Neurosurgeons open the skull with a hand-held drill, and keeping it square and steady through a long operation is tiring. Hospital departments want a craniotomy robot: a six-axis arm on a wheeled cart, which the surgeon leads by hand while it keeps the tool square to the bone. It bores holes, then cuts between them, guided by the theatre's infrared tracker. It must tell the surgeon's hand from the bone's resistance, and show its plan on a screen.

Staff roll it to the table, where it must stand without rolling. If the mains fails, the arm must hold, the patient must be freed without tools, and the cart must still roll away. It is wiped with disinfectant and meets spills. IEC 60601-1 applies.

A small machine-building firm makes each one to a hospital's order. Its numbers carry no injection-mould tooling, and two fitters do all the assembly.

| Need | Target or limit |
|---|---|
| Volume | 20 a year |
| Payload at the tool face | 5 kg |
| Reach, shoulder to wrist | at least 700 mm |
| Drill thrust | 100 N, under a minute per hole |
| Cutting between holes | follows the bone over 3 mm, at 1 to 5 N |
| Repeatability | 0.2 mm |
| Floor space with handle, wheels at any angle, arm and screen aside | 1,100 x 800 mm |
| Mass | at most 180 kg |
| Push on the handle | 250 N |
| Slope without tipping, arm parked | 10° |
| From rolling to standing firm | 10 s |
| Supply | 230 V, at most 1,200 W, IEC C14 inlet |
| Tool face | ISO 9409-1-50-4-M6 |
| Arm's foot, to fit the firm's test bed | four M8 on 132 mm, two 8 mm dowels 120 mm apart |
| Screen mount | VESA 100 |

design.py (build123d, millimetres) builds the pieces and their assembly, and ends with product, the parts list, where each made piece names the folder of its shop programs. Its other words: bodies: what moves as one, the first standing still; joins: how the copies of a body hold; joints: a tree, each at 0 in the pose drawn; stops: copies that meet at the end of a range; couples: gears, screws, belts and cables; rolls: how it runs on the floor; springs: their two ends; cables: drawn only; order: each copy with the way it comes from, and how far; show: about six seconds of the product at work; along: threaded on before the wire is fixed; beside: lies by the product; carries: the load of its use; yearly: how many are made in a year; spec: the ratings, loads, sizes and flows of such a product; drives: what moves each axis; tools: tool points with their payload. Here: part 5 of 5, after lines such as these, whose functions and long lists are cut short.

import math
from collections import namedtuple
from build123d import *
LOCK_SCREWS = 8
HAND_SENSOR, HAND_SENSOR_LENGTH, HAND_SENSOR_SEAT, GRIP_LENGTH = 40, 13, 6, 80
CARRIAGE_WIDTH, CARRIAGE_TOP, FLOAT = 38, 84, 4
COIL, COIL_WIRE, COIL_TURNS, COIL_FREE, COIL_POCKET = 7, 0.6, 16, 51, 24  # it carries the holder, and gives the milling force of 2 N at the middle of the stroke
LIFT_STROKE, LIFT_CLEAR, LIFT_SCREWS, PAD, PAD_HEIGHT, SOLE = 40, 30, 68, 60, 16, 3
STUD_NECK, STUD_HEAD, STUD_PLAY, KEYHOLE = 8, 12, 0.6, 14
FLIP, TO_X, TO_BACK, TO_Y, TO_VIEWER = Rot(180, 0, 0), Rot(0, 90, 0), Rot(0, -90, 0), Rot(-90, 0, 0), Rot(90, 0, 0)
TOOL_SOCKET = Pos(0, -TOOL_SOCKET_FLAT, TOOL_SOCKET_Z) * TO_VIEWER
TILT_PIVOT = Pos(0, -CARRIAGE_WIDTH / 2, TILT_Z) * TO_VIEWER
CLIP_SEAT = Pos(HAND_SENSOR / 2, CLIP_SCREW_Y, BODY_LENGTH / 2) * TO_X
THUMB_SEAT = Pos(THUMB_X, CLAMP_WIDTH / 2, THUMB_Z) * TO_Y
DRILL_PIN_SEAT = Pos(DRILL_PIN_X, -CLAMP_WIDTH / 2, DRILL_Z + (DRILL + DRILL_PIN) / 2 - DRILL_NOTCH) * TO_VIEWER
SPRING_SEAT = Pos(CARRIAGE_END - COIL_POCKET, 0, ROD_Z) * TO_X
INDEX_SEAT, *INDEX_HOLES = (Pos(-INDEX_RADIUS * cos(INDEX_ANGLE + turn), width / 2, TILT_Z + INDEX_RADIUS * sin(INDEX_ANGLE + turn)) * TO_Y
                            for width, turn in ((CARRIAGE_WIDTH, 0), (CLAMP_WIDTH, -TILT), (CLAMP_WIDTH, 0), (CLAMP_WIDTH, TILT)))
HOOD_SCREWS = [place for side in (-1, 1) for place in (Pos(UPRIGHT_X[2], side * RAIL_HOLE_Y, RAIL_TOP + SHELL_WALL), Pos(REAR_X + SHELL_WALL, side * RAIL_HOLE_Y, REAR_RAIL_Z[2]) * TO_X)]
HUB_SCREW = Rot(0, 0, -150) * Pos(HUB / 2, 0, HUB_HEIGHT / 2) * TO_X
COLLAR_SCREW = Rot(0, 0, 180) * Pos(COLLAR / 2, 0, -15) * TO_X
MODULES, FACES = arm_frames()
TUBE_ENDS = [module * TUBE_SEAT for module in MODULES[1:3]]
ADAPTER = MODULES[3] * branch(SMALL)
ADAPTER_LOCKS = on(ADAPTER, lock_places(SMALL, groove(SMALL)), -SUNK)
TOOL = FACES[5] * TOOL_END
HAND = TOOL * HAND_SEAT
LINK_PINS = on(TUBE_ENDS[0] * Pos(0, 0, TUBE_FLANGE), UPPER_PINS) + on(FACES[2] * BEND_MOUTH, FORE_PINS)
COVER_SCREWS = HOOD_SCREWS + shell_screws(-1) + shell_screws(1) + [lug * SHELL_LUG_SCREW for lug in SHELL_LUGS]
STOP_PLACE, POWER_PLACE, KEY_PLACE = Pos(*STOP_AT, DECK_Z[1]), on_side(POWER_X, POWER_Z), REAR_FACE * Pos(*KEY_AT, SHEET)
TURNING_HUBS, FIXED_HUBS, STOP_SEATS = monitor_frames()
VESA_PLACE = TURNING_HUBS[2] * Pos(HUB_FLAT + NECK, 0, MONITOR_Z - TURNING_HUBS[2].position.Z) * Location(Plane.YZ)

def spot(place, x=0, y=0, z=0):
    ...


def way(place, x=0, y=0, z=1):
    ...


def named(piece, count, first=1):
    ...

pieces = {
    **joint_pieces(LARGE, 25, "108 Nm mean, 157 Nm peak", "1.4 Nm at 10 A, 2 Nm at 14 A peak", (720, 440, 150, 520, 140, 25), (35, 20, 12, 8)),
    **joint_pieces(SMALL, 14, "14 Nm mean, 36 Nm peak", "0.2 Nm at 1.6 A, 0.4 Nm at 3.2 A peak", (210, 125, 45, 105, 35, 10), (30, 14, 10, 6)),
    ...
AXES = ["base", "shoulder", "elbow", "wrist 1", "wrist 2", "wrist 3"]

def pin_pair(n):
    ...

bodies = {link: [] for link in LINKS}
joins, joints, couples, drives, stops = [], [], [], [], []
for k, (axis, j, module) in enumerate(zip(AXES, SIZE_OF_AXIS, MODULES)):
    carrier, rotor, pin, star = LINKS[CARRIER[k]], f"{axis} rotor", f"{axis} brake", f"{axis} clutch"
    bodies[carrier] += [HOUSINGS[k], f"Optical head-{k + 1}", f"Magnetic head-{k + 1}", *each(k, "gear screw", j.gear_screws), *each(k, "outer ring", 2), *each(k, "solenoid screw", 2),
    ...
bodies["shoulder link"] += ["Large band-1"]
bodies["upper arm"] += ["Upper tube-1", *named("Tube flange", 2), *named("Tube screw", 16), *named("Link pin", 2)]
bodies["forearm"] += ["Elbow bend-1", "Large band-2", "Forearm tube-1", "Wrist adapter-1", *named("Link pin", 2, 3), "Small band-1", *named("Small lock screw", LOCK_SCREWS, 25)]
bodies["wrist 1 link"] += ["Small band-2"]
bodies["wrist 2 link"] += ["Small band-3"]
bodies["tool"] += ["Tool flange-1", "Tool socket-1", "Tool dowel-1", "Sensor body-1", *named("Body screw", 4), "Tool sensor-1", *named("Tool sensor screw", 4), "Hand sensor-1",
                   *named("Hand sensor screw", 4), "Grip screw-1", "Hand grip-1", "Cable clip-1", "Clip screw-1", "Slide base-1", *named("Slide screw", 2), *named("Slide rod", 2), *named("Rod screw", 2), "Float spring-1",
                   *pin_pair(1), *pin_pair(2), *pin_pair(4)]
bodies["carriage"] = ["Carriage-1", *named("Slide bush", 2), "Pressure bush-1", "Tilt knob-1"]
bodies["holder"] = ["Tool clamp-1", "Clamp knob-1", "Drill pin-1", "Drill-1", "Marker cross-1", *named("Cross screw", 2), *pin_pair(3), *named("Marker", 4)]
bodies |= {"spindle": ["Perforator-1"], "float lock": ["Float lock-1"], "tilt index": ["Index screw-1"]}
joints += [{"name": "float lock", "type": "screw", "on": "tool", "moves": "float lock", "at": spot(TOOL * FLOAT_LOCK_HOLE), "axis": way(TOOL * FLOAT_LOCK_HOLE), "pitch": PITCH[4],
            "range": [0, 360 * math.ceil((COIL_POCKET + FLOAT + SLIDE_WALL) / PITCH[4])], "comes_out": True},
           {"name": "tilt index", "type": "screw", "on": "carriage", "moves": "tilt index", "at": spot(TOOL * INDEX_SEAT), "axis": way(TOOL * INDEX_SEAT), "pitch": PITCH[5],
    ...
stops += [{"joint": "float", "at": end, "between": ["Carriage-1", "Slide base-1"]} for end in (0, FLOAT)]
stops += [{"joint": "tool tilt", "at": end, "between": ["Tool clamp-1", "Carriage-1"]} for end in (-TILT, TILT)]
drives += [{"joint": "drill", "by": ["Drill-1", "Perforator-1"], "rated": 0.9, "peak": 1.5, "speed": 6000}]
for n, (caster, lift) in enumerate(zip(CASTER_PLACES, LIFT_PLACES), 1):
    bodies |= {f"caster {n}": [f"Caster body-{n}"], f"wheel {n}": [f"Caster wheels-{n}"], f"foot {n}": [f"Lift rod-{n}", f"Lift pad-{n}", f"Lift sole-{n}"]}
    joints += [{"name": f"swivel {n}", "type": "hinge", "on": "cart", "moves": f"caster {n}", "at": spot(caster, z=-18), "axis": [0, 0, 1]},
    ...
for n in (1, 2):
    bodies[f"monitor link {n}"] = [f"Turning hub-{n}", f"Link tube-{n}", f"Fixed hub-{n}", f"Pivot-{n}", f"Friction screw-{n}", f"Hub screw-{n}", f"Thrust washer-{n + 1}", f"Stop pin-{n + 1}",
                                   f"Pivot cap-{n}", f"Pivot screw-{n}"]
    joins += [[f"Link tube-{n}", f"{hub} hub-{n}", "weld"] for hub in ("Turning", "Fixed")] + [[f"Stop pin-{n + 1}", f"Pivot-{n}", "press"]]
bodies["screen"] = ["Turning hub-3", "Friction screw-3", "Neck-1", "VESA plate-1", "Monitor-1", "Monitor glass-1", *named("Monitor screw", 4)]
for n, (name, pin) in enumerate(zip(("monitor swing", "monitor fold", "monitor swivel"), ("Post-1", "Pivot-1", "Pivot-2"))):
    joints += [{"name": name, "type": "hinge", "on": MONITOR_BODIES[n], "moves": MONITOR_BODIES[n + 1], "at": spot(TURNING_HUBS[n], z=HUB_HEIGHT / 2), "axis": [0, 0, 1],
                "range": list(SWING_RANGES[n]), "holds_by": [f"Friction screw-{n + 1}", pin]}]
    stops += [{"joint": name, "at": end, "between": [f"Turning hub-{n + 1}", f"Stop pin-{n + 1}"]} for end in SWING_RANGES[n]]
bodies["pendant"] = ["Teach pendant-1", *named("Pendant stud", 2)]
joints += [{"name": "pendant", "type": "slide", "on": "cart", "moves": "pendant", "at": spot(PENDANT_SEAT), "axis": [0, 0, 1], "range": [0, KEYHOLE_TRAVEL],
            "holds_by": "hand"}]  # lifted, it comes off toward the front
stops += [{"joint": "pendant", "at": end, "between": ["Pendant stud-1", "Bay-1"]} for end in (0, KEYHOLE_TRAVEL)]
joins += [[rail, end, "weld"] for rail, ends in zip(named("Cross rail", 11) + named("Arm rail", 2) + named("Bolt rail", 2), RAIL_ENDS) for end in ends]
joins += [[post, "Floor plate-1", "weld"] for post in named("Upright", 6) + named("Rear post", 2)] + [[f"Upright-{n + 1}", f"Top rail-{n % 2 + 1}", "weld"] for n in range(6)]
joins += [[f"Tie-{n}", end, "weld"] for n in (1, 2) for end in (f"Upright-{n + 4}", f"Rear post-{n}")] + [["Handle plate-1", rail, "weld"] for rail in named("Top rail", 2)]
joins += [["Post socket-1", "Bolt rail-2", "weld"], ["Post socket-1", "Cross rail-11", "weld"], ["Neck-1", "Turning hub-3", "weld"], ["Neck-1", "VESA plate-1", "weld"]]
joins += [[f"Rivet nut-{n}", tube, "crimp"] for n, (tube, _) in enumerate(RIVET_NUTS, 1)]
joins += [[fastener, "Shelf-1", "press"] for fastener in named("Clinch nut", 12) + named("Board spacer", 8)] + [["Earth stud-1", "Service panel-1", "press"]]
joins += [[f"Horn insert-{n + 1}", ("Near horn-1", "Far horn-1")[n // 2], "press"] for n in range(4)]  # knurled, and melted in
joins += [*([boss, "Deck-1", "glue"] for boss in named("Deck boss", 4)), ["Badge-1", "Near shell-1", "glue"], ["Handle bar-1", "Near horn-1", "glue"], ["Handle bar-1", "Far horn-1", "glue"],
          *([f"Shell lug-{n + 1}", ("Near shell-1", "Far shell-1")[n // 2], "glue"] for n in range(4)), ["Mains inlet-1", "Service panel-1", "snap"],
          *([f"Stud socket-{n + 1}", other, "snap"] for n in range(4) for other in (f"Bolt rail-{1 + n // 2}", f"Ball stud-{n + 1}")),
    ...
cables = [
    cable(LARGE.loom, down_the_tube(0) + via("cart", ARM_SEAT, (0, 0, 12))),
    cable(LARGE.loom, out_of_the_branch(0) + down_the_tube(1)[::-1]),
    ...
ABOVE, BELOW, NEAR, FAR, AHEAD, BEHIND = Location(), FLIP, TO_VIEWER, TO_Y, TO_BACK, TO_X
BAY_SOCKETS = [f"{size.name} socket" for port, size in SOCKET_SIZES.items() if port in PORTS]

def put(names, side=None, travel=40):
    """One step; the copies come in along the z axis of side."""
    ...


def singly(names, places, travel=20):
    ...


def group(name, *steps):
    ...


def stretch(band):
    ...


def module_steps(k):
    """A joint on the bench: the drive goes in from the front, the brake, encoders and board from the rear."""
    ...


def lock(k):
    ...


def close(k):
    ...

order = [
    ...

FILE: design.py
    *put("Rear hood-1", Rot(0, 45, 0), 150), *singly(named("Cover screw", 4), HOOD_SCREWS), *put("@handle", BEHIND, 150), *put(named("Horn screw", 4), AHEAD),
    *group("deck", put("Deck-1"), put(named("Deck boss", 4), BELOW), put(named("Ball stud", 4), BELOW), put("Stop button-1", ABOVE), put("Stop button nut-1", BELOW), put("Post grommet-1", ABOVE)),
    *put(named("Stud socket", 4), ABOVE), *put("@deck", ABOVE, 350),

    *(step for k in range(6) for step in module_steps(k)),
    *group("foot", put("Foot-1"), put(named("Foot bolt", 4), ABOVE, 50)),
    *group("arm root", put("@base"), put("@shoulder", MODULES[1]), lock(1), stretch("Large band-1"), put("@foot", BELOW), lock(0)),
    *put("@arm root", ABOVE, 60), {"put": named("Nut M8", 4), "path": [[0, 0, -60], [-400, 0, 0]]}, *stretch("Well seal-1"),
    *group("near shell", put("Near shell-1"), put(named("Shell lug", 2), BEHIND), put("Badge-1", NEAR), put("Power button-1", POWER_PLACE), put("Switch nut-2", POWER_PLACE * FLIP)),
    *group("far shell", put("Far shell-1"), put(named("Shell lug", 2, 3), BEHIND)),
    *put(named("Lug spacer", 2), AHEAD), *put("@near shell", NEAR, 200), *put("@far shell", FAR, 200), *singly(named("Cover screw", 8, 5), COVER_SCREWS[4:]),
    *group("bay", put("Bay-1"), put(["Gland-1", *(f"{socket}-1" for socket in BAY_SOCKETS)], AHEAD), put(["Gland nut-1", *(f"{socket} nut-1" for socket in BAY_SOCKETS)], BEHIND)),
    *put("@bay", AHEAD, 80), *put(named("Panel screw", 4, 5), AHEAD, 70), *put(["Panel spacer-1", "Nose spacer-1"], AHEAD, 80), *put("Front panel-1", AHEAD, 80),
    *put(named("Panel screw", 2, 13), AHEAD),
    *group("upper tube", put("Upper tube-1"), singly(named("Tube flange", 2), [end * FLIP for end in TUBE_ENDS]), singly(named("Link pin", 2), LINK_PINS)),
    *put("@upper tube", TUBE_ENDS[0]), *singly(named("Tube screw", 8), TUBE_ENDS[:1] * 8), *put("@elbow", TUBE_ENDS[0]), *singly(named("Tube screw", 8, 9), TUBE_ENDS[1:] * 8),
    *group("forearm", put("Elbow bend-1"), put("Forearm tube-1", ADAPTER * FLIP), put("Wrist adapter-1", ADAPTER * FLIP), singly(named("Link pin", 2, 3), LINK_PINS[2:])),
    *put("@forearm", FACES[2] * FLIP, 25), *lock(2), *stretch("Large band-2"),
    *put("@wrist 1", ADAPTER * FLIP), *singly(named("Small lock screw", LOCK_SCREWS, 25), ADAPTER_LOCKS), *stretch("Small band-1"),
    *put("@wrist 2", FACES[3] * FLIP), *lock(3), *stretch("Small band-2"), *put("@wrist 3", FACES[4] * FLIP), *lock(4), *stretch("Small band-3"),
    *put("Tool flange-1", TOOL), *lock(5), *put("Tool socket-1", FACES[5] * TOOL_SOCKET), *(step for k in range(6) for step in close(k)),

    *group("grip", put("Hand grip-1"), put(pin_pair(4), HAND * FLIP)),
    *group("sensor body", put("Sensor body-1"), put("Tool dowel-1", TOOL * FLIP), put(pin_pair(1), TOOL), put("Hand sensor-1", HAND), put(named("Hand sensor screw", 4), HAND),
           put("@grip", HAND), put("Grip screw-1", HAND, GRIP_LENGTH), put("Cable clip-1", TOOL * CLIP_SEAT), put("Clip screw-1", TOOL * CLIP_SEAT)),
    *put("@sensor body", TOOL), *put(named("Body screw", 4), TOOL), *put("Tool sensor-1", TOOL), *put(named("Tool sensor screw", 4), TOOL),
    *group("slide base", put("Slide base-1"), put(pin_pair(2), TOOL * FLIP)), *put("@slide base", TOOL), *put(named("Slide screw", 2), TOOL),
    *group("carriage", put("Carriage-1"), put(named("Slide bush", 2), TOOL * TO_BACK), put("Float spring-1", TOOL * TO_X)),
    *put("@carriage", TOOL), *put(named("Slide rod", 2), TOOL * TO_X, 60), *put(named("Rod screw", 2), TOOL), *put("Float lock-1", TOOL * TO_X),
    *group("holder", put("Tool clamp-1"), put(pin_pair(3), TOOL), put("Marker cross-1", TOOL), put(named("Cross screw", 2), TOOL), put(named("Marker", 4), TOOL)),
    *put("@holder", TOOL), *put("Pressure bush-1", TOOL * TILT_PIVOT), *put("Tilt knob-1", TOOL * TILT_PIVOT), *put("Index screw-1", TOOL * INDEX_SEAT),
    *put(["Drill-1", "Perforator-1"], TOOL * TO_BACK, 165), *put("Drill pin-1", TOOL * DRILL_PIN_SEAT, 30), *put("Clamp knob-1", TOOL * THUMB_SEAT),

    *group("collar", put("Collar-1"), put("Stop pin-1", ABOVE), put("Thrust washer-1", ABOVE)), *put("@collar", ABOVE, 180), *put("Post screw-3", STOP_SEATS[0] * COLLAR_SCREW, 15),
    *(step for n in (1, 2) for step in group(f"monitor link {n}", put(f"Link tube-{n}"), put(f"Turning hub-{n}", TURNING_HUBS[n - 1] * TO_BACK), put(f"Fixed hub-{n}", FIXED_HUBS[n - 1] * TO_BACK),
                                             put(f"Pivot-{n}", ABOVE, 50), put(f"Hub screw-{n}", FIXED_HUBS[n - 1] * HUB_SCREW), put(f"Stop pin-{n + 1}", ABOVE), put(f"Thrust washer-{n + 1}", ABOVE, 50))),
    *group("screen", put("Neck-1"), put("Turning hub-3", VESA_PLACE * FLIP), put("VESA plate-1", VESA_PLACE), put(["Monitor-1", "Monitor glass-1"], VESA_PLACE), put(named("Monitor screw", 4), VESA_PLACE * FLIP)),
    *put("@monitor link 1", ABOVE, 150), *put("@monitor link 2", ABOVE, 50), *put("@screen", ABOVE, 50), *singly(named("Friction screw", 3), [hub * HUB_SCREW for hub in TURNING_HUBS]),
    *put(named("Pivot cap", 2), ABOVE), *put(named("Pivot screw", 2), ABOVE), *put("Grip ring-1", ABOVE, 120), *put("Post plug-1", ABOVE),
    *group("service panel", put("Service panel-1"), put(named("Fan", 2), AHEAD), put(named("Fan screw", 8), BEHIND), put(["Mains inlet-1", "Key switch-1", "Release lock-1"], BEHIND), put(["Switch nut-1", "Switch nut-3"], AHEAD),
           put(["Gland-2", "Tracker socket-1"], BEHIND), put(["Gland nut-2", "Tracker socket nut-1"], AHEAD), put("Earth stud-1", BEHIND), put("Earth lug-2", AHEAD), put("Earth washer-2", AHEAD), put("Earth nut-1", AHEAD)),
    *put("@service panel", BEHIND, 60), *put(named("Panel screw", 4), BEHIND), *put(["Keyboard-1", "Mouse-1", "Foot pedal-1"], ABOVE),
    *group("pendant", put("Teach pendant-1"), put(named("Pendant stud", 2), BEHIND)), {"put": ["@pendant"], "path": [[0, 0, KEYHOLE], [-100, 0, 0]]},
]


OVER_HOLES = (10, -29.5, 27.5, 2.5, 18, -27), (37.5, -21, -0.5, -33, -18, 33)
IN_HOLES = (11.5, -32, 24, -4, 18, -27), (35.5, -26.5, 0.5, -38.5, -18, 33)


def pose(*angles, drill=0, seconds=1):
    return {"move": {**dict(zip(AXES, angles)), "drill": drill}, "seconds": seconds}


product = {
    "name": "Craniotomy robot on its cart",
    "yearly": 20,
    "pieces": pieces,
    "bodies": bodies,
    "joins": joins,
    "joints": joints,
    "couples": couples,
    "drives": drives,
    "stops": stops,
    "springs": [{"copy": "Float spring-1", "from": ["carriage", spot(TOOL * SPRING_SEAT)], "to": ["tool", spot(TOOL * SPRING_SEAT, z=COIL_POCKET + FLOAT)]}],
    "beside": ["Foot pedal-1"],
    "rolls": {"along": [0, 1, 0], "wheels": [[f"wheel {n}", f"Caster wheels-{n}"] for n in range(1, 5)]},
    "tools": [{"on": "Tool flange-1", "at": spot(TOOL), "payload_kg": 5}],
    "carries": [{"on": ["Drill-1"], "newtons": 100, "way": way(TOOL, -1, 0, 0)}],
    "cables": cables,
    "order": order,
    "show": [
        {"move": {f"lift {n}": LIFT_CLEAR for n in range(1, 5)}, "seconds": 0.8},
        pose(*OVER_HOLES[0], seconds=1.3), pose(*IN_HOLES[0], drill=1440, seconds=0.7), pose(*OVER_HOLES[0], drill=1800, seconds=0.4),
        pose(*OVER_HOLES[1], drill=1800, seconds=1.1), pose(*IN_HOLES[1], drill=3240, seconds=0.7), pose(*OVER_HOLES[1], drill=3600, seconds=0.4), pose(0, 0, 0, 0, 0, 0, drill=3600, seconds=1.2),
    ],
    "spec": {"grams": 156000, "volts": 230, "watts": 1200, "mates": [["Tool flange-1", "PCD 50"], ["Foot-1", "PCD 132"], ["VESA plate-1", "VESA 100"]],
             "loads": [{"on": "Handle bar-1", "newtons": 250, "way": [-1, 0, 0]}]},
}
